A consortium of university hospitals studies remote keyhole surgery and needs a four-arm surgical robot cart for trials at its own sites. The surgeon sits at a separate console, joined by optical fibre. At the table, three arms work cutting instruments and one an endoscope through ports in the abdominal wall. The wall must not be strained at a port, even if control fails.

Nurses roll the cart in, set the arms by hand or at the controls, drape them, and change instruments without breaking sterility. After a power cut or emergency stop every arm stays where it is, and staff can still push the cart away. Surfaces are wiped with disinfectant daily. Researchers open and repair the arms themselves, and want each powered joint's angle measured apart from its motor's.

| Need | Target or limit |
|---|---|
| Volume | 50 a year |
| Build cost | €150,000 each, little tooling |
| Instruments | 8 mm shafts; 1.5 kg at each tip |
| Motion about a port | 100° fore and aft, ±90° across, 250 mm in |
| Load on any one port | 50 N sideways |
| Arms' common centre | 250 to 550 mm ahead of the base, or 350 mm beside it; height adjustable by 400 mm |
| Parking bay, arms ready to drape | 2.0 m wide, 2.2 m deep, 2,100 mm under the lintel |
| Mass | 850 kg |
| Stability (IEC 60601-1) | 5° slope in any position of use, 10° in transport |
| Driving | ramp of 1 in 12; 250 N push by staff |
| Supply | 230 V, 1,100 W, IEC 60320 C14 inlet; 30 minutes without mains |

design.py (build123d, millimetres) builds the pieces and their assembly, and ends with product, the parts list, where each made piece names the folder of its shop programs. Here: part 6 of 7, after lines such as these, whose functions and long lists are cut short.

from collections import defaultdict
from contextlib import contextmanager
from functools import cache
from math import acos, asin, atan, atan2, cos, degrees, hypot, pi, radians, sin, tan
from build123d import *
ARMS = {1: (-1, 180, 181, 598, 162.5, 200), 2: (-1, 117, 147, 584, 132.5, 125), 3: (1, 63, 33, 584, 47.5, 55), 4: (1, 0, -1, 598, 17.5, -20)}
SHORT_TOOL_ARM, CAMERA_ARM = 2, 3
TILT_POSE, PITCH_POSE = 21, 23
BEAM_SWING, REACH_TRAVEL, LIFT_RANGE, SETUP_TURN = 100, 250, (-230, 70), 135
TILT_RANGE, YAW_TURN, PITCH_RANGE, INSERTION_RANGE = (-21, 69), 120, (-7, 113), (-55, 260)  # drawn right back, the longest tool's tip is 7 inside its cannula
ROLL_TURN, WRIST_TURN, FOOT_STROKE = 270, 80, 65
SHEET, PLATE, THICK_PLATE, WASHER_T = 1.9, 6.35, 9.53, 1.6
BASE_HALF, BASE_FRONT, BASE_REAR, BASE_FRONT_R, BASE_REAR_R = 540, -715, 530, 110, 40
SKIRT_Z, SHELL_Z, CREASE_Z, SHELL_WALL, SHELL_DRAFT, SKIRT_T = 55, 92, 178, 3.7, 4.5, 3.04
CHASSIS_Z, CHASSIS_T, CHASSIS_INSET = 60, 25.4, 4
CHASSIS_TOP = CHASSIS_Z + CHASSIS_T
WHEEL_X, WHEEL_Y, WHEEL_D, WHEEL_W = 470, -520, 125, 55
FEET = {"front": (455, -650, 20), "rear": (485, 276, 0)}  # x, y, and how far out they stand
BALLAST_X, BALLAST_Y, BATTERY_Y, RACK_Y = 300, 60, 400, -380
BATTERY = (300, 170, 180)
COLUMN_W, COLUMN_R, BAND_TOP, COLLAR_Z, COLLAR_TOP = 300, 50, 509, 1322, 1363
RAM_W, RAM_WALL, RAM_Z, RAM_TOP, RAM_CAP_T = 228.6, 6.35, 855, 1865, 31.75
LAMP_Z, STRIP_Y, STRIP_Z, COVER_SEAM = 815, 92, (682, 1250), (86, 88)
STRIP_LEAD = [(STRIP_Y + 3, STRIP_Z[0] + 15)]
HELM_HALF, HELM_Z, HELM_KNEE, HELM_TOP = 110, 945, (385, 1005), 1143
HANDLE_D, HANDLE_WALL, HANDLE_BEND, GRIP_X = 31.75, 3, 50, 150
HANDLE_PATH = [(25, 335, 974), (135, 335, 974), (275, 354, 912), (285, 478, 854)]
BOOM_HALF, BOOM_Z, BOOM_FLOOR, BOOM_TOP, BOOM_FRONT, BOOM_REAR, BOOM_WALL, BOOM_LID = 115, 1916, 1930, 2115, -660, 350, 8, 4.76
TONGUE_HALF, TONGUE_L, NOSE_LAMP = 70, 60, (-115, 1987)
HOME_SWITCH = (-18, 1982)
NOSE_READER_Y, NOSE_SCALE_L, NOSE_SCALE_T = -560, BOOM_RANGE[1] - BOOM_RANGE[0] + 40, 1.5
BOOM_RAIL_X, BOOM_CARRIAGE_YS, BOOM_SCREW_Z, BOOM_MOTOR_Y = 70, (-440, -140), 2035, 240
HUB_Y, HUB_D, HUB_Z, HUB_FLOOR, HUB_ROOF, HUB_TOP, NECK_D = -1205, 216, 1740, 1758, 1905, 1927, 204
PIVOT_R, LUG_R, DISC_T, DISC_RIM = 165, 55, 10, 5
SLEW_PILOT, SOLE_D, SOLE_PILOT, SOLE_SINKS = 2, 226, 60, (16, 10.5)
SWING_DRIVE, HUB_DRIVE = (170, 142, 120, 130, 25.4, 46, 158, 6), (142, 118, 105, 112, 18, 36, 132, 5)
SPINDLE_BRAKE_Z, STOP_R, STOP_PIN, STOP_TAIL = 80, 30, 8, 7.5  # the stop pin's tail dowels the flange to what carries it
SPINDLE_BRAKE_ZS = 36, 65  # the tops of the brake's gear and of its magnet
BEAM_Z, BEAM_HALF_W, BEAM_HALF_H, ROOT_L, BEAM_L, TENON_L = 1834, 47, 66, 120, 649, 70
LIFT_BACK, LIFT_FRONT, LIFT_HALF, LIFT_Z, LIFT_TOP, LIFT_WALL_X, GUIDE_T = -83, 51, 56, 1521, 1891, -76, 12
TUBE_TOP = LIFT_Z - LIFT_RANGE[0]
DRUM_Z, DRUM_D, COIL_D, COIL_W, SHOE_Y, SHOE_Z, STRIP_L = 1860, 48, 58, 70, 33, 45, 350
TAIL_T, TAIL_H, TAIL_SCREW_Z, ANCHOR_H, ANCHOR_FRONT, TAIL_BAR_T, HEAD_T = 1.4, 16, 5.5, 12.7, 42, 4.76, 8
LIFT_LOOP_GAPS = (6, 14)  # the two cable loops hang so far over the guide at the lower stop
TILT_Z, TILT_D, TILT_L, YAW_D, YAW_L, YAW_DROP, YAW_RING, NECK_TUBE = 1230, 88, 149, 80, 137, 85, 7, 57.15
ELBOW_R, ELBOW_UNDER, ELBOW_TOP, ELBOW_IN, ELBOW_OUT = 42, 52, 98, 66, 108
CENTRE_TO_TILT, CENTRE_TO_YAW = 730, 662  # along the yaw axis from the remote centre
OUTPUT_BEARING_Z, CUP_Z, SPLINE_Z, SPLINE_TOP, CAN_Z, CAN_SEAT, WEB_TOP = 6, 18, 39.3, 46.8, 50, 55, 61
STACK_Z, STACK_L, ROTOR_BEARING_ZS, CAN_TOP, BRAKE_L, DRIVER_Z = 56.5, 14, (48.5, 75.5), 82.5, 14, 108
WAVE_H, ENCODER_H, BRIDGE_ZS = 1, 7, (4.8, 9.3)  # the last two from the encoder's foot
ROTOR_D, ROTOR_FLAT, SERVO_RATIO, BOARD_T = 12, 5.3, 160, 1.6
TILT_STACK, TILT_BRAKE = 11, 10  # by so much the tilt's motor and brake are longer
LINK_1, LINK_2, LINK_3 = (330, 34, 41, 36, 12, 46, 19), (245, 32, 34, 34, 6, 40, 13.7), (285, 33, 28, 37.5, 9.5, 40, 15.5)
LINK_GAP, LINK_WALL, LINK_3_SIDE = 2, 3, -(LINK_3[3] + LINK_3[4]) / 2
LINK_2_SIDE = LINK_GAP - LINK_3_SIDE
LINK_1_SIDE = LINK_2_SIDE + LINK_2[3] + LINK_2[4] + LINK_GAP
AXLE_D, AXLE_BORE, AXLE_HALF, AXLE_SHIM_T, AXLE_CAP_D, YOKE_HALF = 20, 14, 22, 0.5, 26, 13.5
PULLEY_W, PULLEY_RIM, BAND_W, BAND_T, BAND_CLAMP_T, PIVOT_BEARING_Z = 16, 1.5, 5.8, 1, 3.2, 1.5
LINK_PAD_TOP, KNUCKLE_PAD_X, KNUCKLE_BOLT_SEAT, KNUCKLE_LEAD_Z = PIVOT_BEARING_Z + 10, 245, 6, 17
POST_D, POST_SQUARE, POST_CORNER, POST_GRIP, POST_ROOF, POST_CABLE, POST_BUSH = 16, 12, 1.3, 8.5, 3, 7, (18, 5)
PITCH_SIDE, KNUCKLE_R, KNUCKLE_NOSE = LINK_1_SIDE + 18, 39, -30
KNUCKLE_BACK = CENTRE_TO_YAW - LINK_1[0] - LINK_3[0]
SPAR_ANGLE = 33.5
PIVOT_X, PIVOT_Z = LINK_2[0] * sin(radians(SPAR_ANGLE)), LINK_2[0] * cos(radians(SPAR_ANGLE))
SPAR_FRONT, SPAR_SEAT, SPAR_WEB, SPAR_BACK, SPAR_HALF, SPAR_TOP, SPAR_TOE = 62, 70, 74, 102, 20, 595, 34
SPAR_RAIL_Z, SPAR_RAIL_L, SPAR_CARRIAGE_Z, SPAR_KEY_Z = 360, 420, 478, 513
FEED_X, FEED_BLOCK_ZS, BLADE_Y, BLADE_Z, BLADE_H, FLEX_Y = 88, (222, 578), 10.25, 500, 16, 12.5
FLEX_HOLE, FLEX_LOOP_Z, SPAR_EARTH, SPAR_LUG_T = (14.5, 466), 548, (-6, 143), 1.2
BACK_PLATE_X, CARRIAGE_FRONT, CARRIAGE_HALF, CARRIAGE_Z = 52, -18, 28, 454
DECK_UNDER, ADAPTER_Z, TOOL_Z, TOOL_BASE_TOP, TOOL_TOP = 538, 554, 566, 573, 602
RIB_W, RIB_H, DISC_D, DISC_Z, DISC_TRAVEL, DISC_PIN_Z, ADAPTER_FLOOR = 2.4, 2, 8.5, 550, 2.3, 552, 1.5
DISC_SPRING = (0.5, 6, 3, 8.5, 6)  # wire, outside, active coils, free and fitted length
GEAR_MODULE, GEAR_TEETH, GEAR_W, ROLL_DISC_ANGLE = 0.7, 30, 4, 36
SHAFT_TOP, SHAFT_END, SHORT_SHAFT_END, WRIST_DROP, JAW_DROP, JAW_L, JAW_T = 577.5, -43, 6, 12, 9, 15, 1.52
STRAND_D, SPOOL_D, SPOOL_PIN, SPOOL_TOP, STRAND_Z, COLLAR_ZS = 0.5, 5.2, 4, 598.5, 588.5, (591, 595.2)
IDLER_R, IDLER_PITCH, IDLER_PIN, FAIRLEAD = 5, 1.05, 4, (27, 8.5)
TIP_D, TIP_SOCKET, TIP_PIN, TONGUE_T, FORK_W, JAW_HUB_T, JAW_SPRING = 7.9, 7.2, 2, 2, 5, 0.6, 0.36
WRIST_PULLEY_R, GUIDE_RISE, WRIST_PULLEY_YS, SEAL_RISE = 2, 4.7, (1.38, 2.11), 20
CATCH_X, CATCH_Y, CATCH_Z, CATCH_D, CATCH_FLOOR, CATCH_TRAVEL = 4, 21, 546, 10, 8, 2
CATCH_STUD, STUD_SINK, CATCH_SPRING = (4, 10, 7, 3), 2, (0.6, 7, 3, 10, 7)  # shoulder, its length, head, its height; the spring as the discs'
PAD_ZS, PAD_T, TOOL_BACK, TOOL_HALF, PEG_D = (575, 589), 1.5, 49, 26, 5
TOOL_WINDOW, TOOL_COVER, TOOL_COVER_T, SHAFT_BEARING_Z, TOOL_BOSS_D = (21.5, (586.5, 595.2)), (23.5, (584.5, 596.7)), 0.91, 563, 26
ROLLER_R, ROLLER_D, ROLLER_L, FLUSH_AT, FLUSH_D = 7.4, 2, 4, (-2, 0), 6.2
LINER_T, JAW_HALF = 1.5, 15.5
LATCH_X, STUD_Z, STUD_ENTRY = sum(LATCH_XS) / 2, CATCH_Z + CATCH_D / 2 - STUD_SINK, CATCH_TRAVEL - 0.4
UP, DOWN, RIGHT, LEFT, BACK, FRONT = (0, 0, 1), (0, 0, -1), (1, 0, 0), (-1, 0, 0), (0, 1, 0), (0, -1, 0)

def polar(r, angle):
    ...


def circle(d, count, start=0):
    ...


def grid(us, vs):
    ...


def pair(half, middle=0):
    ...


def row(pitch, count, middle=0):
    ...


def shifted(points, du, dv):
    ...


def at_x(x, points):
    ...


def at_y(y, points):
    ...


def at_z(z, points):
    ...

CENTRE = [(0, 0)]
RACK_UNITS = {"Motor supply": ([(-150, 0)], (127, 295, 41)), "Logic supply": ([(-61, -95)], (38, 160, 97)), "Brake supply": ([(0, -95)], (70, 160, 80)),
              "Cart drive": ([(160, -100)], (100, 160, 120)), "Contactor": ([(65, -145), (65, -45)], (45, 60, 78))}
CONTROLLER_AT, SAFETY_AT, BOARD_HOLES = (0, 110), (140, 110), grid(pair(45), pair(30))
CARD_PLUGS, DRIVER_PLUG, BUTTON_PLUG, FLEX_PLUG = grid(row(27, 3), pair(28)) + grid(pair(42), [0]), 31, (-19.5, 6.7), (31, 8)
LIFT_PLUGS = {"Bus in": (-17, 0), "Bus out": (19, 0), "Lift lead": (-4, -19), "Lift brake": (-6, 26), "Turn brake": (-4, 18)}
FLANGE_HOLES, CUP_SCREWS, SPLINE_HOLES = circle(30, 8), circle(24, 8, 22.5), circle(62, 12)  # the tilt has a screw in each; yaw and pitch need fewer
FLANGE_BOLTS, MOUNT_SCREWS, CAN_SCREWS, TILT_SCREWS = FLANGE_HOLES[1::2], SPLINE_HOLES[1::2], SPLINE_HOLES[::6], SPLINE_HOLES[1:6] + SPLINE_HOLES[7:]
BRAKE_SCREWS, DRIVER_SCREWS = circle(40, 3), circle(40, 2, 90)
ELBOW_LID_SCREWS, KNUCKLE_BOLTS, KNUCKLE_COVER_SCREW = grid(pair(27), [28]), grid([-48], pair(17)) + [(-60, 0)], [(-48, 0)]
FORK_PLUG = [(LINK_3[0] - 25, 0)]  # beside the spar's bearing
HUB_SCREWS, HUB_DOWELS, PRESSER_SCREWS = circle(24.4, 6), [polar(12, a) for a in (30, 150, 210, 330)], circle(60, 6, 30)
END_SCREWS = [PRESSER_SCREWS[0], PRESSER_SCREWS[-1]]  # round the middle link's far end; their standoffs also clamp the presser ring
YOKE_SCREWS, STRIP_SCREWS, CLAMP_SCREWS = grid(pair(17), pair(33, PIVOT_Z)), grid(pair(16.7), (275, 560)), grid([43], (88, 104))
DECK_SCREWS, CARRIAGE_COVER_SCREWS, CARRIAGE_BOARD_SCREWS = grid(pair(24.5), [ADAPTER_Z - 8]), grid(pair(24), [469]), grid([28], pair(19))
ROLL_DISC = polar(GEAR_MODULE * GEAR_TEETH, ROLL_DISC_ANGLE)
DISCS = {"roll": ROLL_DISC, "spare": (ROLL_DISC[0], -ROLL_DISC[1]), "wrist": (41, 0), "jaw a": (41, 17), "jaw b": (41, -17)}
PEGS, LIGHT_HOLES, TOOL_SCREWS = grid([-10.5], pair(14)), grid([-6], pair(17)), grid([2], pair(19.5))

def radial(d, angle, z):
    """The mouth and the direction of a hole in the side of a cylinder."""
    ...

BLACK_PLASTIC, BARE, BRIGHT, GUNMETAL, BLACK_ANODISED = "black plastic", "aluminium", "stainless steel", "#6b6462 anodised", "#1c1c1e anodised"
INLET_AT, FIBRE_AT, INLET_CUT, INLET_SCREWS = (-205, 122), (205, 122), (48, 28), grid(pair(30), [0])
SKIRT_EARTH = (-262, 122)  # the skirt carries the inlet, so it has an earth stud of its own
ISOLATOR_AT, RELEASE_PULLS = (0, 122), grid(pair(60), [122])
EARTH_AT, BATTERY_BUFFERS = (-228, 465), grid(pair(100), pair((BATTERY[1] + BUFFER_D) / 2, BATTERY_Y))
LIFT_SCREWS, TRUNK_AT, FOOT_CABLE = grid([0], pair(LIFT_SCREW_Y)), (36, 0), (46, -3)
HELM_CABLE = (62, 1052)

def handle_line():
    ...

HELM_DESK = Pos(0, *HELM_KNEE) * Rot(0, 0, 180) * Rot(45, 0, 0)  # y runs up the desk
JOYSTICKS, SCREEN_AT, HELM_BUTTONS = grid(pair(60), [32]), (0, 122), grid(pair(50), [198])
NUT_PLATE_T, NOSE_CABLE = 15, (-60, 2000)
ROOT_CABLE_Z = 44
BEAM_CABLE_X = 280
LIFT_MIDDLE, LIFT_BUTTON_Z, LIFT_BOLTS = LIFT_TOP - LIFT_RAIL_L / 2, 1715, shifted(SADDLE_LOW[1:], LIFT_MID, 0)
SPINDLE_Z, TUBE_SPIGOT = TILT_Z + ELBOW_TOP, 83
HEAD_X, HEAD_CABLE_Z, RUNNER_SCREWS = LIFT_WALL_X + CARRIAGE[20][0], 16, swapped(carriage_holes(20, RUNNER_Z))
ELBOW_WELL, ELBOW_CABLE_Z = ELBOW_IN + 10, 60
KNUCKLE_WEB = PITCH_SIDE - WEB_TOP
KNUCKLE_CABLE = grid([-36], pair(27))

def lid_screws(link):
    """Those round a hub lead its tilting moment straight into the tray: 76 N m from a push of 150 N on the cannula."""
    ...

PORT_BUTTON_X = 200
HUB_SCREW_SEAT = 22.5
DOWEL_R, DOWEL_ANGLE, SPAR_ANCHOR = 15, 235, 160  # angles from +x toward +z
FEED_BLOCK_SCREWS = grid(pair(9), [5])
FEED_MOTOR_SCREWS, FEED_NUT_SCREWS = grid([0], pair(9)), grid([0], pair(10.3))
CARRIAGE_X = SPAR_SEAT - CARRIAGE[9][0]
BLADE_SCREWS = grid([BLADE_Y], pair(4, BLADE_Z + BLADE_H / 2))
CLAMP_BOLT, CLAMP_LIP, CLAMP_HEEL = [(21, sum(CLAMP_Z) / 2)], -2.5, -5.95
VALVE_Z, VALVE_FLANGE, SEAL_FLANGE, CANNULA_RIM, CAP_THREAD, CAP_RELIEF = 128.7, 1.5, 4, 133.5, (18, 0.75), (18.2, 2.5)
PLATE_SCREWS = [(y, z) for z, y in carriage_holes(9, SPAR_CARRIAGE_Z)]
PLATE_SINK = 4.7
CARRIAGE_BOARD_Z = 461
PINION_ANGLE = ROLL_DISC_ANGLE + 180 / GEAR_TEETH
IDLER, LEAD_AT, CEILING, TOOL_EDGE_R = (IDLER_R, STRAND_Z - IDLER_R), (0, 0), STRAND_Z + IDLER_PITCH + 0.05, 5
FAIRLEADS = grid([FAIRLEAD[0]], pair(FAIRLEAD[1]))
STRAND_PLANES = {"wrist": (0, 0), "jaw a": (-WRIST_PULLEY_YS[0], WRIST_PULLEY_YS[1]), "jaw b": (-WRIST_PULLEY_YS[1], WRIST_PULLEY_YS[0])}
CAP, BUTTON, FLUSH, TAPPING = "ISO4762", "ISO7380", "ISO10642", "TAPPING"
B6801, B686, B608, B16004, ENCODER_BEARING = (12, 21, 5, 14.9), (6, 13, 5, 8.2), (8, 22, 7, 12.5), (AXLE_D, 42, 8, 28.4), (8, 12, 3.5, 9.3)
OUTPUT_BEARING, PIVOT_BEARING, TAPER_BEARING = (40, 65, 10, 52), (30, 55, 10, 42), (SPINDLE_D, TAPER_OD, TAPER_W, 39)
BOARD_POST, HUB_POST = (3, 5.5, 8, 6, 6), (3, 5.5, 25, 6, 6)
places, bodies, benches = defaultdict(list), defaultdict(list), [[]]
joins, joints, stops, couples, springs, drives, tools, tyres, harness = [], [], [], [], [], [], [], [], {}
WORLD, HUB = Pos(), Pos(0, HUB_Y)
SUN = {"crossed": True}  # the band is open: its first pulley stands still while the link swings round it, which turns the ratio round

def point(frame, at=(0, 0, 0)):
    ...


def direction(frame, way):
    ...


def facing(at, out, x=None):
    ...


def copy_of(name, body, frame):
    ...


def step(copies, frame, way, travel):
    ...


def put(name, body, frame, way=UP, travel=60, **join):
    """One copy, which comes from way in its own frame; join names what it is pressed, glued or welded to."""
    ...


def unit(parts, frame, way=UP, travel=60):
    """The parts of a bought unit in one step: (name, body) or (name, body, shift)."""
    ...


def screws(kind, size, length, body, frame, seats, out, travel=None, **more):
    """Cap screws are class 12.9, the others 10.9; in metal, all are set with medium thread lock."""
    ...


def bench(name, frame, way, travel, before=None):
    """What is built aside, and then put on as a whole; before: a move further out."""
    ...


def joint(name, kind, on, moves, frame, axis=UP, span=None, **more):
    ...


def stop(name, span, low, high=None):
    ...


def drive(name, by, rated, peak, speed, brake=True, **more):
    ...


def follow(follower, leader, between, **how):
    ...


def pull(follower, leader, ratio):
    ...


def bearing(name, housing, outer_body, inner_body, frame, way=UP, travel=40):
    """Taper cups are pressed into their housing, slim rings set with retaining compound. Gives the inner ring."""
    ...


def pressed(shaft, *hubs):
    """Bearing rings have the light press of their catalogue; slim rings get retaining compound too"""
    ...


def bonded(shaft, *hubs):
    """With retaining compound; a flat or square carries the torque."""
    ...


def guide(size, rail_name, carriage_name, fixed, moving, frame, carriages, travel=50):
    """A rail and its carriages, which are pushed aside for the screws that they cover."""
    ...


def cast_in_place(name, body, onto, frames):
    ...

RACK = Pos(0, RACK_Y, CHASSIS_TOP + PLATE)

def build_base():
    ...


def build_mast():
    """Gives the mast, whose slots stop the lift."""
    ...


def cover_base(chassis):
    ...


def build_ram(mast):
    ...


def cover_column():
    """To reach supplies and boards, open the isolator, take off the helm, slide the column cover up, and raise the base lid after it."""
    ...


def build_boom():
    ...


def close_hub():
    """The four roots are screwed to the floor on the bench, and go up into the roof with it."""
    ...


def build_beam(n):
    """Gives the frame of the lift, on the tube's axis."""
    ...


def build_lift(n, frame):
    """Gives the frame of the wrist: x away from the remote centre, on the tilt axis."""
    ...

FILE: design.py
def cartridge(name, case, output, frame, sense, turn=0, through=None):
    """The servo of one joint, built on the bench. sense: 1 if the output turns with the joint about the frame's z. Gives its housing."""
    rotor, turned_out = f"{name} rotor", frame * Rot(0, 0, turn)
    tilt = name.startswith("tilt")
    motor, brake = TILT_STACK * tilt, TILT_BRAKE * tilt
    sized = lambda part: f"Tilt {part.lower()}" if tilt else part
    z = lambda height: frame * Pos(0, 0, height)
    encoder_at = z(CAN_TOP + BRAKE_L + motor + brake)
    with bench(f"{name} cartridge", frame, DOWN, 150):
        housing = put("Gear housing", case, frame)
        with bench(f"{name} output", frame, DOWN, 40):
            flange = put("Output flange", output, turned_out)
            pressed(flange, bearing("Output bearing", housing, case, output, z(OUTPUT_BEARING_Z), DOWN))
        nut = put("Bearing ring", case, frame, DOWN, 20)
        put("Lip seal", case, z(1), DOWN, 20, press=nut)
        cup = put("Flexspline", output, turned_out)
        screws(CAP, 5, 10, output, turned_out, at_z(CUP_Z + 4, CUP_SCREWS), UP, 40)
        put("Circular spline", case, frame)
        with bench(f"{name} motor", frame, UP, 30):
            can = put(sized("Motor can"), case, frame)
            put("Wave washer", case, z(ROTOR_BEARING_ZS[1] + motor + B6801[2]), DOWN)
            _, rear = unit([("Bearing 6801 outer", case), ("Bearing 6801 inner", rotor)], z(ROTOR_BEARING_ZS[1] + motor), DOWN, 40)
            stator = put(sized("Stator"), case, z(STACK_Z), DOWN, glue=can)
            with bench(rotor, frame, DOWN, 90):
                shaft = put(sized("Rotor shaft"), rotor, frame)
                magnets = put(sized("Rotor"), rotor, z(STACK_Z), DOWN, glue=shaft)
            with bench(f"{name} motor plate", frame, DOWN, 30):
                plate = put("Motor plate", case, frame)
                front = bearing("Bearing 6801", plate, case, rotor, z(ROTOR_BEARING_ZS[0]))
            wave = put("Wave generator", rotor, frame, DOWN, 30, glue=shaft)
        screws(CAP, 3, 20, case, frame, at_z(CAN_SEAT - 3.2, CAN_SCREWS), UP)
        _, hub = unit([(sized("Slim brake"), case), (sized("Slim brake hub"), rotor)], z(CAN_TOP + motor))
        guard = put(sized("Guard tube"), output, frame, UP, 130, glue=flange)
        _, scale_ring, joint_ring = unit([("Encoder reader", case), ("Encoder ring", rotor), ("Joint encoder ring", output)], encoder_at)
        screws(BUTTON, 3, 20 + brake, case, z(motor + brake), at_z(CAN_TOP + BRAKE_L + 1.5, BRAKE_SCREWS), UP)
        with bench(f"{name} bridge", frame, UP, 20):
            bridge = put("Encoder bridge", case, encoder_at)
            bearing("Encoder bearing", bridge, case, output, encoder_at * Pos(0, 0, BRIDGE_ZS[0]), DOWN, 10)
        put("Driver board", case, z(DRIVER_Z + motor + brake))
        screws(CAP, 2.5, 10, case, z(motor + brake), at_z(DRIVER_Z + BOARD_T, DRIVER_SCREWS), UP)
    screws(CAP, 3, 30, case, frame, at_z(WEB_TOP, TILT_SCREWS if tilt else MOUNT_SCREWS), UP, 125)
    pressed(shaft, rear, front)
    bonded(shaft, hub, scale_ring)
    bonded(guard, joint_ring)
    joint(rotor, "hinge", case, rotor, z(STACK_Z))
    follow(rotor, through or name, (wave, cup), ratio=-sense * SERVO_RATIO, unit=True)
    # At 70 % the motors give 78 and 47 N m; the tilt's gear, at 400 rpm, bears 64. With the links stretched out and full payload the tilt carries 69, on its brake.
    drive(name, (stator, magnets), *((64, 120, 15) if tilt else (40, 92, 60)))
    return housing


def build_wrist(n, wrist):
    """Gives the frame of the remote centre, x back along the yaw axis."""
    hand = ARMS[n][0]
    elbow, drums, yaw = f"elbow {n}", f"drums {n}", f"yaw link {n}"
    tilted = wrist * Rot(0, -TILT_POSE, 0)
    centre = tilted * Pos(-CENTRE_TO_TILT, 0, -YAW_DROP)
    tilt_at = tilted * facing((0, hand * ELBOW_IN, 0), (0, -hand, 0), DOWN)
    yaw_at = centre * facing((CENTRE_TO_YAW, 0, 0), RIGHT, UP)
    with bench(drums, tilt_at, UP, 20):
        tilt_drum = put("Tilt drum", drums, tilt_at)
        neck = put("Wrist neck", drums, tilted, DOWN, weld=tilt_drum)  # TIG
        yaw_drum = put("Yaw drum", drums, yaw_at, LEFT, weld=neck)
        for name, at in (("Neck blend", tilted), ("Yaw blend", tilted * Pos(0, 0, -YAW_DROP) * Rot(180, 0, 90))):
            cast_in_place(name, drums, neck, [at])
        cartridge(f"tilt {n}", drums, elbow, tilt_at, -hand, -hand * TILT_POSE)
        housing = cartridge(f"yaw {n}", drums, yaw, yaw_at, 1)
        put("Yaw ring", drums, yaw_at, DOWN, 20, glue=housing)
        put("Tilt cap", drums, tilt_at * Pos(0, 0, TILT_L), UP, 30, snap=tilt_drum)
        put("Yaw cap", drums, yaw_at * Pos(0, 0, YAW_L), UP, 30, snap=yaw_drum)
    side = harness[n]["elbow"]
    screws(CAP, 5, 16, elbow, side, at_y(ELBOW_WELL, FLANGE_HOLES), BACK, 55)
    put("Elbow lid", elbow, side, BACK, 20)
    screws(BUTTON, 3, 6, elbow, side, at_y(ELBOW_OUT, ELBOW_LID_SCREWS), BACK)
    joint(f"tilt {n}", "hinge", elbow, drums, tilted * Pos(0, hand * (ELBOW_IN - 10)), FRONT, TILT_RANGE)
    joint(f"yaw {n}", "hinge", drums, yaw, yaw_at * Pos(0, 0, 10), UP, pair(YAW_TURN))
    harness[n].update(tilt=tilt_at, yaw=yaw_at)
    return centre


def band_drive(name, link, body, frame, *pulleys):
    """A band keyed to two pulleys (name, body, frame, frame of its key), put into their link as a whole. Gives the pulleys and the band."""
    size = "Large" if link is LINK_1 else "Small"
    anchors = [(wheel, frames[-1] * Pos(0, 0, link[6] + PULLEY_W / 2)) for _, wheel, *frames in pulleys]
    with bench(f"band of {body}", frame, UP, 90):
        wheels = step([copy_of(*pulley[:3]) for pulley in pulleys], frame, UP, 0)
        loop = copy_of(name, body, frame * Pos(0, 0, link[6]))
        step([loop, *[copy_of(f"{size} band key", wheel, at) for wheel, at in anchors]], frame, UP, 80)
        for wheel, at in anchors:
            put(f"{size} band clamp", wheel, at, BACK, 15)
            screws(FLUSH, 4, 12, wheel, at, *radial(link[5] + 2 * (BAND_T + BAND_CLAMP_T), 90, 0))
    return *wheels, loop


def hub_seat(lid, body, frame):
    """Dowels and spacer on the lid that a hub pulley will be screwed to."""
    pressed(lid, *step([copy_of("Hub dowel", body, frame * Pos(*spot, -7.5)) for spot in HUB_DOWELS], frame, UP, 15))
    put("Pivot spacer", body, frame, UP, 70)


def pivot_bearing(tray, body, inner_body, link_frame, hub_frame, standoffs=()):
    """A crossed roller bearing under its presser ring. Gives the inner ring."""
    inner, at = bearing("Pivot bearing", tray, body, inner_body, hub_frame * Pos(0, 0, PIVOT_BEARING_Z)), link_frame * Pos(0, 0, PIVOT_BEARING_Z + PIVOT_BEARING[2])
    put("Presser ring", body, at)
    screws(CAP, 2.5, 8, body, at, at_z(SHEET, [spot for spot in PRESSER_SCREWS if spot not in standoffs]), UP, 35)
    if standoffs:
        step([copy_of("Link standoff", body, at * Pos(*spot, SHEET)) for spot in standoffs], at, UP, 35)
    return inner


def screw_lid(link, body, frame):
    screws(CAP, 2.5, 10, body, frame, at_z(link[3] + 2.5, lid_screws(link)), UP)


def close_link(name, link, body, frame, post, at):
    """Presses the torque arm on the post that stands at one end, and beds the lid on it in retaining compound. Gives the lid."""
    top = link[3] + link[4]
    arm = put("Torque arm", body, frame * at * Pos(0, 0, top - POST_ROOF), UP, 20, press=post)
    lid = put(name, body, frame, UP, 70, glue=arm)
    screw_lid(link, body, frame)
    screws(FLUSH, 3, 8, body, frame * at, at_z(top, CENTRE), UP)
    return lid


def build_linkage(n, centre):
    """Gives the frame of the spar."""
    hand = ARMS[n][0]
    yaw, middle, fork, spar, pulley = f"yaw link {n}", f"middle link {n}", f"fork link {n}", f"spar {n}", f"drive pulley {n}"
    across = lambda at, angle, side: centre * Pos(at[0], 0, at[1]) * Rot(0, -angle, 0) * Rot(90 * hand, 0, 0) * Pos(0, 0, side)
    anchored = lambda at, angle, side: across(at, angle - 90 * hand, side)
    a, c = (LINK_3[0], 0), polar(LINK_2[0], PITCH_POSE)
    b, motor = (a[0] + c[0], c[1]), (a[0] + LINK_1[0], 0)
    first, second, third, knuckle = across(a, 0, LINK_1_SIDE), across(a, PITCH_POSE, LINK_2_SIDE), across(b, 180, LINK_3_SIDE), across(motor, 0, 0)
    drive_at, hub_a, post_a = anchored(motor, PITCH_POSE - 90, LINK_1_SIDE), anchored(a, PITCH_POSE + 90, LINK_1_SIDE), anchored(a, 270, LINK_2_SIDE)
    hub_b, post_b = anchored(b, 90, LINK_2_SIDE), anchored(b, PITCH_POSE - 90, LINK_3_SIDE)
    frame = centre * Rot(0, 90 - PITCH_POSE - SPAR_ANGLE, 0)
    pivot, pitch_at = frame * facing((PIVOT_X, 0, PIVOT_Z), FRONT, RIGHT), knuckle * Pos(0, 0, PITCH_SIDE) * Rot(180, 0, 0)

    keyed, fork_end = pivot * Rot(0, 0, SPAR_ANCHOR - 90), third * Pos(LINK_3[0], 0, -LINK_3_SIDE)
    put("Knuckle", yaw, knuckle, LEFT, 20)
    screws(CAP, 5, 16, yaw, knuckle, at_x(KNUCKLE_BACK - 10, FLANGE_BOLTS), LEFT)
    cartridge(f"pitch {n}", yaw, pulley, pitch_at, -hand, -hand * PITCH_POSE, pulley)
    put("Knuckle cover", yaw, knuckle, DOWN, 70)
    screws(CAP, 3, 10, yaw, knuckle, at_z(KNUCKLE_WEB - 3, KNUCKLE_COVER_SCREW), DOWN, 80)
    with bench(f"linkage {n}", first, UP, 40):
        tray = put("Fork link", fork, third)
        near = bearing("Spar bearing", tray, fork, spar, fork_end * Pos(0, 0, -AXLE_HALF))
        put("Axle shim", spar, fork_end * Pos(0, 0, -YOKE_HALF - AXLE_SHIM_T))
        post, wheel, loop = band_drive("Fork band", LINK_3, fork, third, ("Elbow post", middle, post_b), ("Spar pulley", spar, keyed, keyed * Pos(0, 0, LINK_3_SIDE)))
        follow(f"spar pivot {n}", f"fold {n}", (wheel, post), belt=loop, **SUN)
        put("Pulley guard", fork, third, glue=tray)
        with bench(spar, frame, LEFT, 70):
            yoke = build_spar(n, frame)
        pressed(put("Pulley dowel", spar, pivot * Pos(*polar(DOWEL_R, DOWEL_ANGLE), -13), (0, 0, hand)), yoke, wheel)
        put("Axle shim", spar, fork_end * Pos(0, 0, YOKE_HALF))
        with bench(f"lid of {fork}", third, UP, 70):
            lid = put("Fork link lid", fork, third)
            far = bearing("Spar bearing", lid, fork, spar, fork_end * Pos(0, 0, YOKE_HALF + AXLE_SHIM_T), DOWN)
        screw_lid(LINK_3, fork, third)
        put("Post bush", fork, third * Pos(0, 0, LINK_3[3]), press=lid)
        screws(FLUSH, 3, 6, fork, third, at_z(LINK_3[3] + LINK_3[4], FORK_PLUG), UP)  # shuts the hole through which the end play is gauged
        axle = put("Spar axle", spar, pivot)
        pressed(axle, near, far, yoke, wheel)
        for flip in (0, 180):
            put("Axle cap", spar, pivot * Rot(flip, 0, 0) * Pos(0, 0, AXLE_HALF), UP, 20, glue=axle)

        hub_seat(lid, fork, hub_b)
        with bench(middle, second, UP, 60):
            inner = pivot_bearing(put("Middle link", middle, second), middle, fork, second * Pos(LINK_2[0]), hub_b, END_SCREWS)
        post, hub, loop = band_drive("Middle band", LINK_2, middle, second, ("Pitch post", yaw, post_a), ("Elbow hub", fork, hub_b))
        pressed(hub, inner)
        follow(f"fold {n}", f"pitch {n}", (hub, post), belt=loop, **SUN)
        screws(CAP, 3, 30, fork, hub_b, at_z(HUB_SCREW_SEAT, HUB_SCREWS), UP, 50)
        lid = close_link("Middle link lid", LINK_2, middle, second, f"Elbow post-{n}", Pos(LINK_2[0]) * Rot(0, 0, 180))
        screws(CAP, 2.5, 10, middle, second * Pos(LINK_2[0]), at_z(LINK_2[3] + 2.5, END_SCREWS), UP)
        put("Post bush", middle, second * Pos(0, 0, LINK_2[3]), press=lid)

        hub_seat(lid, middle, hub_a)
        with bench(yaw, first, UP, 60):
            tray = put("Yaw link", yaw, first)
            inner = pivot_bearing(tray, yaw, middle, first, hub_a)
            for hole in shifted(KNUCKLE_CABLE, LINK_1[0], 0):
                put("Link bush", yaw, first * Pos(*hole, LINK_PAD_TOP), UP, 40, press=tray)
        hub, wheel, loop = band_drive("Drive band", LINK_1, yaw, first, ("Pitch hub", middle, hub_a), ("Drive pulley", pulley, drive_at))
        pressed(hub, inner)
        follow(pulley, f"pitch {n}", (wheel, hub), belt=loop)
        screws(CAP, 3, 30, middle, hub_a, at_z(HUB_SCREW_SEAT, HUB_SCREWS), UP, 55)
    screws(CAP, 5, 16, yaw, knuckle, at_z(LINK_1_SIDE + KNUCKLE_BOLT_SEAT, KNUCKLE_BOLTS), UP, 55)
    screws(CAP, 5, 16, pulley, drive_at, at_z(LINK_1[6] + PULLEY_W - 7, FLANGE_BOLTS), UP)
    lid = close_link("Yaw link lid", LINK_1, yaw, first, post, Pos())
    put("Clutch button", yaw, first * Pos(PORT_BUTTON_X, 0, LINK_1[3] + LINK_1[4]), UP, 20, glue=lid)

    outward = (0, 0, hand)
    joint(f"pitch {n}", "hinge", yaw, middle, hub_a * Pos(0, 0, 6), outward, PITCH_RANGE)
    joint(f"drive pulley {n}", "hinge", yaw, f"drive pulley {n}", drive_at * Pos(0, 0, 6), outward)
    joint(f"fold {n}", "hinge", middle, fork, hub_b * Pos(0, 0, 6), outward)
    joint(f"spar pivot {n}", "hinge", fork, spar, pivot)
    harness[n].update(knuckle=knuckle, pitch=pitch_at, first=first, second=second, third=third, spar=frame)
    return frame


def adapter_catch(name, slide, deck, frame, side):
    """A sprung button in the deck's side. Gives the button and its stud, which also keeps it in."""
    at = frame * facing((CATCH_X, side * CATCH_Y, CATCH_Z), (0, side, 0), UP)
    seat, span = at * Pos(0, 0, CATCH_FLOOR - CATCH_Y), (0, CATCH_TRAVEL)
    spring = put("Catch spring", slide, seat, UP, 25)
    button = put("Catch button", name, at, UP, 20)
    stud = put("Catch stud", name, frame * Pos(CATCH_X, side * CATCH_Y, STUD_Z), UP, 20)
    joint(name, "slide", slide, name, at, DOWN, span)
    stop(name, span, (stud, deck))
    springs.append({"copy": spring, "from": [slide, point(seat)], "to": [name, point(seat, (0, 0, CATCH_SPRING[4]))]})
    return button, stud


def build_spar(n, frame):
    """The spar with its insertion drive and carriage. Gives its yoke."""
    spar, slide, screw = f"spar {n}", f"carriage {n}", f"feed screw {n}"
    axis = frame * Pos(FEED_X)
    low, high = [axis * Pos(0, 0, z) for z in FEED_BLOCK_ZS]
    channel = put("Spar", spar, frame)
    put("Spar lug", spar, frame * facing((SPAR_WEB, *SPAR_EARTH), RIGHT, BACK), UP, 35)
    screws(CAP, 3, 6, spar, frame, at_x(SPAR_WEB + SPAR_LUG_T, [SPAR_EARTH]), RIGHT, 35)
    with bench(f"feed {n}", frame, RIGHT, 60):
        blade = put("Nut bracket", slide, frame)
        shaft, nut = unit([("Feed screw", screw), ("Feed nut", slide, Pos(0, 0, BLADE_Z))], axis, DOWN)
        screws(CAP, 3, 20, slide, axis, at_z(BLADE_Z + BLADE_H, FEED_NUT_SCREWS), UP)
        with bench(f"feed motor {n}", frame, DOWN, 30):
            put("Feed block", spar, low)
            motor = unit([("Feed motor", spar), ("Feed motor shaft", screw)], low, DOWN)
            screws(CAP, 2.5, 16, spar, low, at_z(10, FEED_MOTOR_SCREWS), UP)
        with bench(f"feed bearing {n}", frame, UP, 20):
            pressed(shaft, bearing("Bearing 686", put("Feed block", spar, high), spar, screw, high, DOWN))
    bonded(shaft, motor[1])
    screws(FLUSH, 3, 10, spar, frame, at_x(SPAR_SEAT, [p for z in FEED_BLOCK_ZS for p in shifted(FEED_BLOCK_SCREWS, 0, z)]), LEFT)
    guide(9, "Spar rail", "Spar carriage", spar, slide, frame * facing((SPAR_SEAT, 0, SPAR_RAIL_Z), LEFT, UP), [SPAR_CARRIAGE_Z - SPAR_RAIL_Z])
    put("Clutch button", spar, axis * Pos(0, 0, SPAR_TOP), UP, 20, glue=channel)
    put("Spar key", spar, frame * facing((SPAR_BACK + 11, 0, SPAR_KEY_Z), RIGHT), UP, 10, press=put("Spar strip", spar, frame, RIGHT))
    screws(CAP, 2.5, 8, spar, frame, at_x(SPAR_BACK + 3, STRIP_SCREWS), RIGHT)
    yoke = put("Spar yoke", spar, frame, RIGHT)
    screws(BUTTON, 3, 10, spar, frame, at_x(SPAR_BACK + 4, YOKE_SCREWS), RIGHT)
    joint(f"insertion {n}", "slide", spar, slide, frame * Pos(CARRIAGE_X, 0, SPAR_CARRIAGE_Z), DOWN, INSERTION_RANGE)
    stop(f"insertion {n}", INSERTION_RANGE, (blade, channel))
    drive(f"insertion {n}", motor, 60, 200, 200)
    joint(screw, "hinge", spar, screw, low)
    follow(screw, f"insertion {n}", (shaft, nut), ratio=180, unit=True)

    put("Carriage plate", slide, frame, LEFT)
    screws(CAP, 3, 6, slide, frame, at_x(BACK_PLATE_X + PLATE_SINK, PLATE_SCREWS), LEFT)
    screws(CAP, 3, 10, slide, frame, at_x(BACK_PLATE_X + PLATE_SINK, BLADE_SCREWS), LEFT)
    with bench(f"motor pack {n}", frame, LEFT, 30):
        deck = put("Motor deck", slide, frame)
        harness[n]["catches"] = {s: adapter_catch(f"{side} catch {n}", slide, deck, frame, s) for side, s in (("front", -1), ("rear", 1))}
        for use, spot in DISCS.items():
            disc, at = f"{use} disc {n}", frame * Pos(*spot)
            with bench(disc, at, DOWN, 90):
                motor = unit([("Tool motor", slide), ("Tool motor shaft", disc)], at * Pos(0, 0, DECK_UNDER))
                put("Disc spring", disc, at * Pos(0, 0, DISC_Z - DISC_SPRING[4]), UP, 20)
                put("Drive disc", disc, at, UP, 15)
                put("Disc pin", disc, at * facing((-4, 0, DISC_PIN_Z), RIGHT), UP, 12, glue=motor[1])  # retaining compound
            joint(disc, "hinge", slide, disc, at * Pos(0, 0, DECK_UNDER))
            used = use in tool_axes(n)
            past_wrist = {"with": f"wrist {n}"} if used and use.startswith("jaw") else {}  # a jaw's motor also turns 0.7 degrees for each degree of the wrist
            drive(f"{use} {n}" if used else disc, motor, 0.5, 0.7, 360, False, **past_wrist)
    screws(CAP, 3, 12, slide, frame, at_x(CARRIAGE_X, DECK_SCREWS), RIGHT)
    with bench(f"carriage cover {n}", frame, DOWN, 80):
        cover = put("Carriage cover", slide, frame)
        put("Carriage light", slide, frame, DOWN, 20, glue=cover)
        put("Carriage board", slide, frame * Pos(0, 0, CARRIAGE_BOARD_Z), UP, 100)
        screws(TAPPING, 2.9, 6.5, slide, frame, at_z(CARRIAGE_BOARD_Z + BOARD_T, CARRIAGE_BOARD_SCREWS), UP, 100)
    screws(TAPPING, 2.9, 13, slide, frame, at_x(CARRIAGE_X - 1.5, CARRIAGE_COVER_SCREWS), RIGHT)
    return yoke


def tool_axes(n):
    return ["roll"] if n == CAMERA_ARM else ["roll", "wrist", "jaw a", "jaw b"]


def build_tip(n, shaft, end):
    """Clevis, wrist and scissor blades at the shaft's end. A tool is latched on with the carriage right back: the cannula then keeps the wrist straight and the blades shut while the discs engage and home."""
    roll, wrist = f"shaft {n}", f"wrist {n}"
    pin = end * Pos(0, 0, -WRIST_DROP)
    with bench(f"tip {n}", end, DOWN, 20):
        clevis = put("Clevis", roll, end)
        with bench(wrist, pin, DOWN, 15):
            link = put("Wrist link", wrist, pin)
            put("Wrist drum", wrist, pin * facing((0, 0, 0), BACK, RIGHT), FRONT, 10, weld=link)  # laser
        for z in (GUIDE_RISE, 0):
            for y in (*STRAND_PLANES["jaw a"], *STRAND_PLANES["jaw b"]):
                put("Wrist pulley", roll, pin * facing((0, y, z), BACK, RIGHT), RIGHT, 10)
            put("Wrist pin", roll, pin * facing((0, -4, z), BACK), UP, 15, weld=clevis)  # laser
        joint(wrist, "hinge", roll, wrist, pin, BACK, pair(WRIST_TURN), after={f"insertion {n}": 60})
        pull(f"wrist disc {n}", wrist, 1)
        for jaw, x in (("jaw a", 1), ("jaw b", -1)):
            at = pin * facing((0.01 * x - JAW_SPRING / 2, 0, -JAW_DROP), (x, 0, 0), (0, -x, 0))
            put("Scissor blade", f"{jaw} {n}", at, BACK, 25)
            joint(f"{jaw} {n}", "hinge", wrist, f"{jaw} {n}", at, DOWN, pair(WRIST_TURN), after={f"insertion {n}": 60})
            pull(f"{jaw} disc {n}", f"{jaw} {n}", -1)
        put("Blade spring", wrist, pin * facing((JAW_T + JAW_HUB_T + 0.025, 0, -JAW_DROP), RIGHT, DOWN), RIGHT, 15)  # presses the edges together
        put("Jaw pin", wrist, pin * facing((-4, 0, -JAW_DROP), RIGHT), UP, 15, weld=link)  # laser
    joins.append([clevis, shaft, "weld"])  # laser
    put("Shaft seal", roll, end * Pos(0, 0, SEAL_RISE), UP, SHAFT_TOP - SHAFT_END, press=shaft)  # pushed down the strands once the seam is cold
    return link


def dock_cannula(n, frame):
    spar = f"spar {n}"
    put("Cannula clamp", spar, frame, LEFT, 25)
    screws(CAP, 3, 16, spar, frame, at_y(SPAR_HALF - 6, CLAMP_SCREWS), BACK)
    with bench(f"cannula {n}", frame, (*polar(1, 225), 0), 30):
        head = put("Cannula head", spar, frame)
        put("Cannula tube", spar, frame, DOWN, 30, weld=head)  # laser
        put("Duckbill valve", spar, frame * Pos(0, 0, VALVE_Z), UP, 25, press=head)
        put("Cannula seal", spar, frame * Pos(0, 0, VALVE_Z + VALVE_FLANGE + SEAL_FLANGE), UP, 15, press=head)
        put("Seal cap", spar, frame, UP, 15)
        put("Cannula liner", spar, frame, RIGHT, 30, snap=head)
    put("Cannula jaw", spar, frame, FRONT, 25)
    put("Wing screw", spar, frame * facing(at_y(-JAW_HALF, CLAMP_BOLT)[0], FRONT, RIGHT), UP, 35)


def fit_idlers(housing, body, frame):
    """Each strand turns down the shaft over a pulley of its own; those of the jaws reach it round a second one."""
    x, z = IDLER
    for y in row(IDLER_PITCH, 6):
        put("Idler pulley", body, frame * facing((x, y, z), BACK, RIGHT), BACK, 20)
    put("Idler pin", body, frame * facing((x, -25, z), BACK), press=housing)
    for spot in FAIRLEADS:
        for level in row(IDLER_PITCH, 2, STRAND_Z)[::-1]:
            put("Idler pulley", body, frame * Pos(*spot, level), DOWN, 20)
        put("Fairlead pin", body, frame * Pos(*spot, STRAND_Z - IDLER_PITCH - 0.05), DOWN, 30, press=housing)
    put("Flush port", body, frame * Pos(*FLUSH_AT, TOOL_TOP), UP, 15, glue=housing)

def build_tool(n, frame):
    slide, roll, roller = f"carriage {n}", f"shaft {n}", f"stop roller {n}"
    short, camera = n in (SHORT_TOOL_ARM, CAMERA_ARM), n == CAMERA_ARM
    dock_cannula(n, frame)
    with bench(f"adapter {n}", frame, UP, 70):
        adapter = put("Sterile adapter", slide, frame)
        step([copy_of("Adapter disc", f"{use} disc {n}", frame * Pos(*spot)) for use, spot in DISCS.items()], frame, DOWN, 20)
        put("Adapter floor", slide, frame, DOWN, 10, glue=adapter)
    benches[-1][-1]["aside"] = {copy: direction(frame, (0, -s * CATCH_TRAVEL, 0)) for s, catch in harness[n]["catches"].items() for copy in catch}
    end, gear_z = frame * Pos(0, 0, SHORT_SHAFT_END if short else SHAFT_END), TOOL_BASE_TOP + 0.3
    with bench(f"tool {n}", frame, UP, 230, before=(-45, 0, 0)):
        base = put("Tool base", slide, frame)
        inner = bearing("Bearing 608", base, slide, roll, frame * Pos(0, 0, SHAFT_BEARING_Z), DOWN)
        spools = {use: put("Spool", f"{use} disc {n}", frame * Pos(*DISCS[use]), DOWN, 40) for use in tool_axes(n)}
        for use in tool_axes(n)[1:]:
            disc, at = f"{use} disc {n}", frame * Pos(*DISCS[use])
            put("Spool collar", disc, at * Pos(0, 0, gear_z), UP, 30, glue=spools[use])
            put("Capstan", disc, at, UP, 15)
        with bench(roll, frame, DOWN, 30):
            shaft = put("Short shaft" if short else "Long shaft", roll, frame, glue=inner)
            put("Shaft collar", roll, frame, UP, 30, weld=shaft)  # laser
        pinion_at = frame * Pos(*ROLL_DISC, gear_z) * Rot(0, 0, PINION_ANGLE)
        needle = put("Stop roller", roller, pinion_at * Pos(ROLLER_R, 0, -2.2), UP, 10)
        wheel = put("Roll gear", roll, frame * Pos(0, 0, gear_z) * Rot(0, 0, ROLL_DISC_ANGLE), UP, 30, glue=shaft)
        pinion = put("Roll gear", f"roll disc {n}", pinion_at, UP, 30, press=spools["roll"])
        joint(roller, "hinge", slide, roller, pinion_at, UP, pair(ROLL_TURN / 2), slack=True)  # past half of the roll the gear pushes it along
        stop(roller, pair(ROLL_TURN / 2), (needle, base))
        joint(f"roll {n}", "hinge", slide, roll, frame * Pos(0, 0, TOOL_Z + 4), UP, pair(ROLL_TURN))
        follow(f"roll disc {n}", f"roll {n}", (pinion, wheel), ratio=-1)
        tip = put("Camera tip", roll, end, DOWN, 20, glue=shaft) if camera else build_tip(n, shaft, end)
        with bench(f"tool housing {n}", frame, UP, 40):
            housing = put("Camera housing" if camera else "Tool housing", slide, frame)
            if camera:
                put("Camera boot", slide, frame * Pos(*LEAD_AT, TOOL_TOP), UP, 20, glue=housing)
            else:
                fit_idlers(housing, slide, frame)
            for s in (-1, 1):
                put("Latch pad", slide, frame * facing((LATCH_X, s * TOOL_HALF, sum(PAD_ZS) / 2), (0, s, 0), RIGHT), UP, 10, glue=housing)
        screws(TAPPING, 2.9, 9.5, slide, frame, at_z(TOOL_Z + 4, TOOL_SCREWS), DOWN)
        for use in tool_axes(n)[1:]:
            put("Grub screw", f"{use} disc {n}", frame * Pos(*DISCS[use]) * facing((SPOOL_PIN / 2 + 3, 0, sum(COLLAR_ZS) / 2), RIGHT), UP, 12)
        if not camera:
            put("Tool cover", slide, frame, RIGHT, 10, glue=housing)
    joins.append([housing, adapter, "snap"])
    tools.append({"on": tip, "at": point(end, (0, 0, -33)), "payload_kg": 1.5})
    harness[n].update(end=end)


def build_robot():
    chassis = build_base()
    mast = build_mast()
    build_ram(mast)
    cover_base(chassis)
    cover_column()
    build_boom()
    close_hub()
    for n in ARMS:
        build_tool(n, build_linkage(n, build_wrist(n, build_lift(n, build_beam(n)))))


# ======== Cables
cables = []
JACKET, RED, EARTH, FLEX = "black rubber", "#b02020 plastic", "#7fb321 plastic", "#c8842a plastic"
BEND = 3.1  # radius over diameter


def cable(d, finish, *legs):
    """Legs of (body, frame, corner, corner, ...); each corner is rounded."""
    corners = [(body, Vector(point(frame, at))) for body, frame, *spots in legs for at in spots]
    runs = [b - a for (_, a), (_, b) in zip(corners, corners[1:])]
    leads = [0, *[BEND * d * tan(radians(a.get_angle(b)) / 2) for a, b in zip(runs, runs[1:])], 0]
    through = []
    for (first, a), (second, b), run, ahead, behind in zip(corners, corners[1:], runs, leads, leads[1:]):
        way = run.normalized()
        ends = [(first, a + way * ahead), (second, b - way * behind)] if ahead + behind < run.length - 0.5 else [(first if behind else second, a + run * (ahead / (ahead + behind)))]
        through += [[body, [round(v, 2) for v in at], [round(v, 4) for v in way]] for body, at in ends]
    cables.append({"d": d, "finish": finish, "through": through})


def twin(d, apart, *legs):
    """A red and a black core side by side; apart is the way from one to the other, in each leg's frame."""
    for s, finish in ((0.5, RED), (-0.5, JACKET)):
        cable(d, finish, *[(body, frame, *[tuple(Vector(at) + Vector(apart) * s * d) for at in spots]) for body, frame, *spots in legs])


def hop(start, z, *spots):
    """Corners up from start to z, across over the spots, and down to the last one."""
    return start, *[(*spot[:2], z) for spot in (start, *spots)], spots[-1]


def terminal(name, dx, dy, which=0):
    spots, size = RACK_UNITS[name]
    return point(RACK, (spots[which][0] + dx, spots[which][1] + dy, size[2]))


def card_plug(card, k):
    return point(RACK, (card[0] + CARD_PLUGS[k][0], card[1] + CARD_PLUGS[k][1], BOARD_POST[2] + BOARD_T))


def hub_plug(k):
    return *CARD_PLUGS[k], HUB_Z + HUB_POST[2] + BOARD_T


def wire_base():
    lay = lambda d, finish, *corners: cable(d, finish, ("cart", WORLD, *corners))
    (x, z), wall = INLET_AT, BASE_REAR - CHASSIS_INSET + SKIRT_T - 28
    plus, minus = at_z(CHASSIS_TOP + BATTERY[2] + 10, grid(pair(120), [BATTERY_Y - 68]))
    switched, live = at_z(ISOLATOR_AT[1] + 9, grid(pair(4, ISOLATOR_AT[0]), [wall]))
    stud = (x - 10, EARTH_AT[1], CHASSIS_TOP + WASHER_T)
    lay(2.5, EARTH, (x - 10, wall, z), (x - 10, EARTH_AT[1], z), stud)
    lay(2.5, EARTH, *hop(stud, z, (SKIRT_EARTH[0] + 15, wall - 10, z))[:-1], (SKIRT_EARTH[0] + 15, BASE_REAR - CHASSIS_INSET - WASHER_T, z))
    lay(2.5, EARTH, *hop(stud, 200, (x - 10, -180), terminal("Motor supply", -50, 130)))
    lay(2.5, EARTH, *hop(terminal("Motor supply", -50, 130), 290, terminal("Cart drive", 40, 35)))
    for dx, finish in ((0, "brown plastic"), (10, "blue plastic")):
        lay(2.5, finish, (x + dx, wall, z), *hop((x + dx, wall - 20, z), 200, (x + dx, -180), terminal("Motor supply", dx - 40, 130)))
    for post, finish in ((plus, RED), (minus, JACKET)):
        side = post[0] / 120
        lay(3, finish, *hop(terminal("Motor supply", 30 + 10 * side, 118), 210, terminal("Logic supply", 8 * side, 45)))
        lay(5, finish, *hop(terminal("Motor supply", 30 + 10 * side, 130), 320, (160 * side, -190), (160 * side, 200), switched if side > 0 else post))
    lay(5, RED, *hop(live, 300, plus))
    lay(4, RED, *hop(terminal("Contactor", -10, 8, 1), 215, terminal("Brake supply", 15, 20)))
    lay(4, JACKET, *hop(terminal("Motor supply", 30, -70), 222, terminal("Brake supply", -15, 20)))
    lay(6, JACKET, *hop(terminal("Brake supply", 0, 65), 255, terminal("Cart drive", -35, 45)))
    lay(5, JACKET, *hop(card_plug(CONTROLLER_AT, 6), 225, (0, RACK_Y + 30), terminal("Cart drive", 22, 74)))
    lay(3, JACKET, *hop(card_plug(SAFETY_AT, 7), 228, terminal("Cart drive", 45, 74)))
    lay(5, RED, *hop(terminal("Motor supply", 30, -130), 200, terminal("Contactor", -10, -20)))
    lay(5, RED, *hop(terminal("Contactor", -10, 20), 200, terminal("Contactor", -10, -20, 1)))
    lay(5, RED, *hop(terminal("Contactor", -10, 20, 1), 240, terminal("Cart drive", -35, 20)))
    lay(5, JACKET, *hop(terminal("Motor supply", 30, -100), 240, terminal("Cart drive", -35, 0)))
    lay(4, JACKET, *hop(terminal("Logic supply", 0, 70), 215, card_plug(CONTROLLER_AT, 0)))
    lay(4, JACKET, *hop(card_plug(CONTROLLER_AT, 4), 135, card_plug(SAFETY_AT, 0)))
    lay(4, JACKET, *hop(card_plug(CONTROLLER_AT, 2), 235, terminal("Cart drive", -35, 70)))
    lay(3, "orange plastic", (FIBRE_AT[0], wall, z), *hop((FIBRE_AT[0], wall - 25, z), 200, (FIBRE_AT[0], -170), card_plug(CONTROLLER_AT, 5)))
    for k in range(2):
        lay(3, JACKET, *hop(card_plug(SAFETY_AT, 2 + 2 * k), 188 - 5 * k, (97, RACK_Y + 10), terminal("Contactor", 15, 0, k)))
    for s, y in ((-1, -72), (1, -50)):
        lay(6, JACKET, *hop(terminal("Cart drive", 10 + 20 * s, y + 12), 265, (s * (WHEEL_X - 100), WHEEL_Y, 215)))
        (front, ahead, _), (rear, behind, _) = FEET.values()
        lay(4, JACKET, *hop(terminal("Cart drive", 10 + 20 * s, y), 245, (s * (front - 10), ahead + 10, 215)))
        lay(4, JACKET, *hop(terminal("Cart drive", 10 + 20 * s, y + 24), 280, (s * 300, -200), (s * (rear - 15), behind, 215)))
        pull_x, pull_z = RELEASE_PULLS[s > 0]
        for k, (u, v) in enumerate(((WHEEL_X - 50, WHEEL_Y), (front - 20, ahead), (rear, behind + 12))):  # Bowden cables
            lane, high = pull_x + 5 * s * (k - 1), 296 - 5 * k
            lay(4, "grey plastic", (lane, wall + 12, pull_z), (lane, wall - 3, pull_z), (lane, wall - 3, high), (s * (300 + 15 * k), 340, high), (s * u, v, 245), (s * u, v, 215))
        lay(2.5, JACKET, *hop(card_plug(CONTROLLER_AT, 2 + s), 340, (20 * s, -150), (100 * s, -120), (100 * s, *STRIP_LEAD[0])), (s * COLUMN_W / 2, *STRIP_LEAD[0]))
    lay(8, JACKET, *hop(terminal("Cart drive", 10, 60), 270, (74, -190, 190)), (74, 200, 190), (40, 200, 190))
    lay(4, JACKET, *hop(terminal("Cart drive", -15, 60), 255, (0, -170, 222)), (0, -101.5, 222))
    lay(2.5, JACKET, *hop(card_plug(SAFETY_AT, 1), 350, (0, -110, 560)), (0, -141, 640), (0, -141, LAMP_Z - 11))
    (hole, height), below = HELM_CABLE, lambda spot, depth: [point(HELM_DESK, (*spot, -z)) for z in (depth + 14, depth)]
    controls = [[(*spot, HELM_TOP - z) for z in (60, depth)] for spot, depth in zip(HELM_BUTTONS, (35, 30))] + [below(SCREEN_AT, 20)]
    controls += [[(-spot[0] / 4, 305, 1003), *below(spot, 20)] for spot in JOYSTICKS]
    for k, ((a, b), end) in enumerate(zip(circle(6, 5), controls)):
        x = hole + a
        lay(2.5, JACKET, *hop(card_plug(SAFETY_AT, 5 if k else 3), 125 - b, (x, -170), (x, 170 + b, 330)), (x, 110 + b, 400), (x, 110 + b, 560), (x, 138 + b, 640),
            (x, 138 + b, height - b), (x, 175, height - b), *end)
    for s, spot in zip((1, -1), JOYSTICKS):
        (_, y, z), (_, back, low) = HANDLE_PATH[0], HANDLE_PATH[-1]
        bends = [bend @ t for bend in handle_line().edges().filter_by(GeomType.CIRCLE)[:3] for t in (0, 0.33, 0.67, 1)]
        lay(2.5, JACKET, below(spot, 20)[1], (30 * s, 370, 1002), (6 * s, 370, z), (6 * s, y, z), *[(s * u, v, w) for u, v, w in bends], (s * GRIP_X, back, low), (s * GRIP_X, back - HANDLE_D / 2, low))


def wire_boom():
    coil = [(*polar(50, 90 * k + 45), 1440 + 12 * k) for k in range(17)]
    (x, z), swing = NOSE_CABLE, RAM_TOP - SLEW_PILOT - SWING_DRIVE[4] - SWING_DRIVE[2]
    cable(10, JACKET, ("cart", WORLD, *hop(terminal("Cart drive", 35, 60), 300, (110, -170, 175)), (58, -120, 175), (58, -3, 175), (*FOOT_CABLE, 240), (*FOOT_CABLE, 340), (*TRUNK_AT, 500), (*TRUNK_AT, 1390), *coil[:8]),
          ("ram", WORLD, *coil[8:], (-50, 20, 1670), (-50, 20, swing)))
    cable(10, JACKET, ("ram", WORLD, *hop((0, -64, swing), swing - 45, (0, 0, RAM_TOP - 60))), ("boom", WORLD, (0, 0, 1952), (-40, 60, 1952), (-40, 170, 1952)),
          ("nose", WORLD, (x, 170, z + 14), (x, -30, z), (x, HUB_Y + 300, z), (0, HUB_Y, z + 30), (0, HUB_Y, 1830)), ("hub", HUB, (0, 0, 1790), (0, 0, hub_plug(0)[2])))
    cable(2.5, JACKET, ("hub", HUB, *hop(hub_plug(2), 1785, (0, -9, 1810))), ("nose", HUB, (0, -9, 1900), (0, -9, NOSE_LAMP[1]), (0, NOSE_LAMP[0] + 10, NOSE_LAMP[1])))
    cable(5, JACKET, ("ram", WORLD, (50, 0, swing), (50, 0, swing - 25), (14, 0, swing - 25), (14, 0, RAM_TOP - 60)),
          ("boom", WORLD, (14, 0, 1940), (40, 60, 1952), (40, 215, 1953), (40, 290, 1953), (0, 300, 1975), (0, 300, BOOM_SCREW_Z - 29)))
    cable(2.5, JACKET, ("boom", WORLD, *[(HOME_SWITCH[0], BOOM_MOTOR_Y + y, HOME_SWITCH[1]) for y in (22, 48)], (-6, BOOM_MOTOR_Y + 55, BOOM_SCREW_Z - 28.4)))
    lane, low, high = 45.5, BOOM_FLOOR + 2, BOOM_FLOOR + 24  # along the rail, and over the motor's bracket
    cable(2.5, JACKET, ("boom", WORLD, (8, NOSE_READER_Y, low), (lane, NOSE_READER_Y, low), (lane, 217, low), (lane, 217, high), (lane, 275, high), (lane, 275, BOOM_SCREW_Z), (29, 275, BOOM_SCREW_Z)))
    cable(5, JACKET, ("hub", HUB, hub_plug(3), (0, 40, HUB_TOP - SLEW_PILOT - HUB_DRIVE[4] - HUB_DRIVE[2])))
    cable(2.5, JACKET, ("hub", HUB, (0, 0, HUB_Z + 22), (0, 0, HUB_Z + HUB_POST[2])))


def bore_to_plug(longer=0):
    """Corners from over the cartridge's bore round to the side-entry plug on its driver's -x."""
    top = DRIVER_Z + BOARD_T + longer
    return (0, 0, top + 19.5), (-DRIVER_PLUG, 0, top + 19.5), (2 - DRIVER_PLUG, 0, top + 2)


def wire_set_up(n):
    hand, seat = ARMS[n][:2]
    at, beam, lift, tube = harness[n], f"beam {n}", f"lift {n}", f"tube {n}"
    sided = lambda *corners: [(x, hand * y, z) for x, y, z in corners]
    z, way, plug = BEAM_Z + ROOT_CABLE_Z, TUBE_TOP + HEAD_CABLE_Z, hub_plug((0, 1, 5, 4)[n - 1])
    socket = lambda name: (*LIFT_PLUGS[name], TUBE_TOP - HUB_POST[2])
    fork = (-56, -36, BEAM_Z)  # where the lift lead's cores part
    lead_loop, bus_loop = (LIFT_Z + gap - LIFT_RANGE[0] / 2 for gap in LIFT_LOOP_GAPS)  # a loop falls half as far as the tube
    cable(4, JACKET, ("hub", HUB, *hop(plug, 1786, (*polar(80, seat), z)), (*polar(112, seat), z)), (beam, at["root"], *sided((-32, -14, 0), (-17, -30, 0), (16, -30, 0), (36, -3, 0), (60, 0, 0)), (210, 0, 0)),
          (beam, at["beam"], (250, 0, 0), (BEAM_CABLE_X, 0, 0), (BEAM_CABLE_X, 32, 0), (235, 32, -16)), (lift, at["beam"], (235, 32, 16)), (lift, at["port"], (-60, 32, 16), (0, 32, 0)),
          (lift, at["lift"], *sided((-61, -43, BEAM_Z), (-67, -46, 1790), (-67, -46, bus_loop))),
          (tube, at["lift"], *sided((-50, -26, bus_loop), (-60, -SHOE_Y + 2, way), (-30, -SHOE_Y + 2, way)), (-15, 0, way), socket("Bus in")))
    cable(4, JACKET, (lift, at["lift"], *sided(fork, (-70, -28, 1790), (-70, -28, lead_loop))),
          (tube, at["lift"], *sided((-50, -45, lead_loop), (-60, -SHOE_Y - 2.5, way), (-20, -SHOE_Y - 2.5, way)), (4, -14, way), socket("Lift lead")))
    cable(4, JACKET, (tube, at["lift"], socket("Bus out"), (25, 0, TUBE_TOP - 4), (0, 0, TUBE_TOP - 4), (0, 0, SPINDLE_Z + 220)),
          (f"elbow {n}", at["elbow"], (0, 0, 200), (0, 0, ELBOW_CABLE_Z), (0, 95, ELBOW_CABLE_Z), (0, 95, 0)), (f"drums {n}", at["tilt"], *bore_to_plug(TILT_STACK + TILT_BRAKE)))
    cable(2.5, JACKET, ("hub", HUB, *hop(plug, 1781, (*polar(85, seat), z - 5)), (*polar(112, seat), z - 5)), (beam, HUB, (*polar(PIVOT_R - 36, seat), z - 9)))
    cable(2.5, JACKET, (lift, at["lift"], *sided(fork)), (lift, at["port"], (3, 38, 0), (20, 36, 0)))
    cable(2.5, JACKET, (lift, at["lift"], *sided(fork, (-52, -48.5, 1850), (-25, -48.5, 1875), (-8, -48.5, 1875), (0, -46, 1875))))
    twin(1, UP, (lift, at["lift"], *sided(fork, (-72.7, -30, 1820), (-72.7, -16, LIFT_BUTTON_Z), (-73.5, -10.6, LIFT_BUTTON_Z), (LIFT_BACK + 4, -10.6, LIFT_BUTTON_Z))))
    cable(2.5, JACKET, (tube, at["lift"], socket("Lift brake"), (-6, 16, way + 4), *sided((-24, SHOE_Y, way + 4), (HEAD_X, SHOE_Y, way + 4))))
    cable(2.5, JACKET, (tube, at["lift"], *hop(socket("Turn brake"), TUBE_TOP - 10, (-4, 1, TUBE_TOP - 60)), (-19, 0, SPINDLE_Z + SPINDLE_BRAKE_Z + SPINDLE_BRAKE_ZS[1])))
    cable(0.3, BRIGHT, (tube, at["lift"], ((COIL_D - TAIL_T) / 2, 0, TUBE_TOP + HEAD_T + TAIL_H)), (f"drum {n}", at["lift"], (COIL_D / 2 + 0.15, 0, DRUM_Z)))
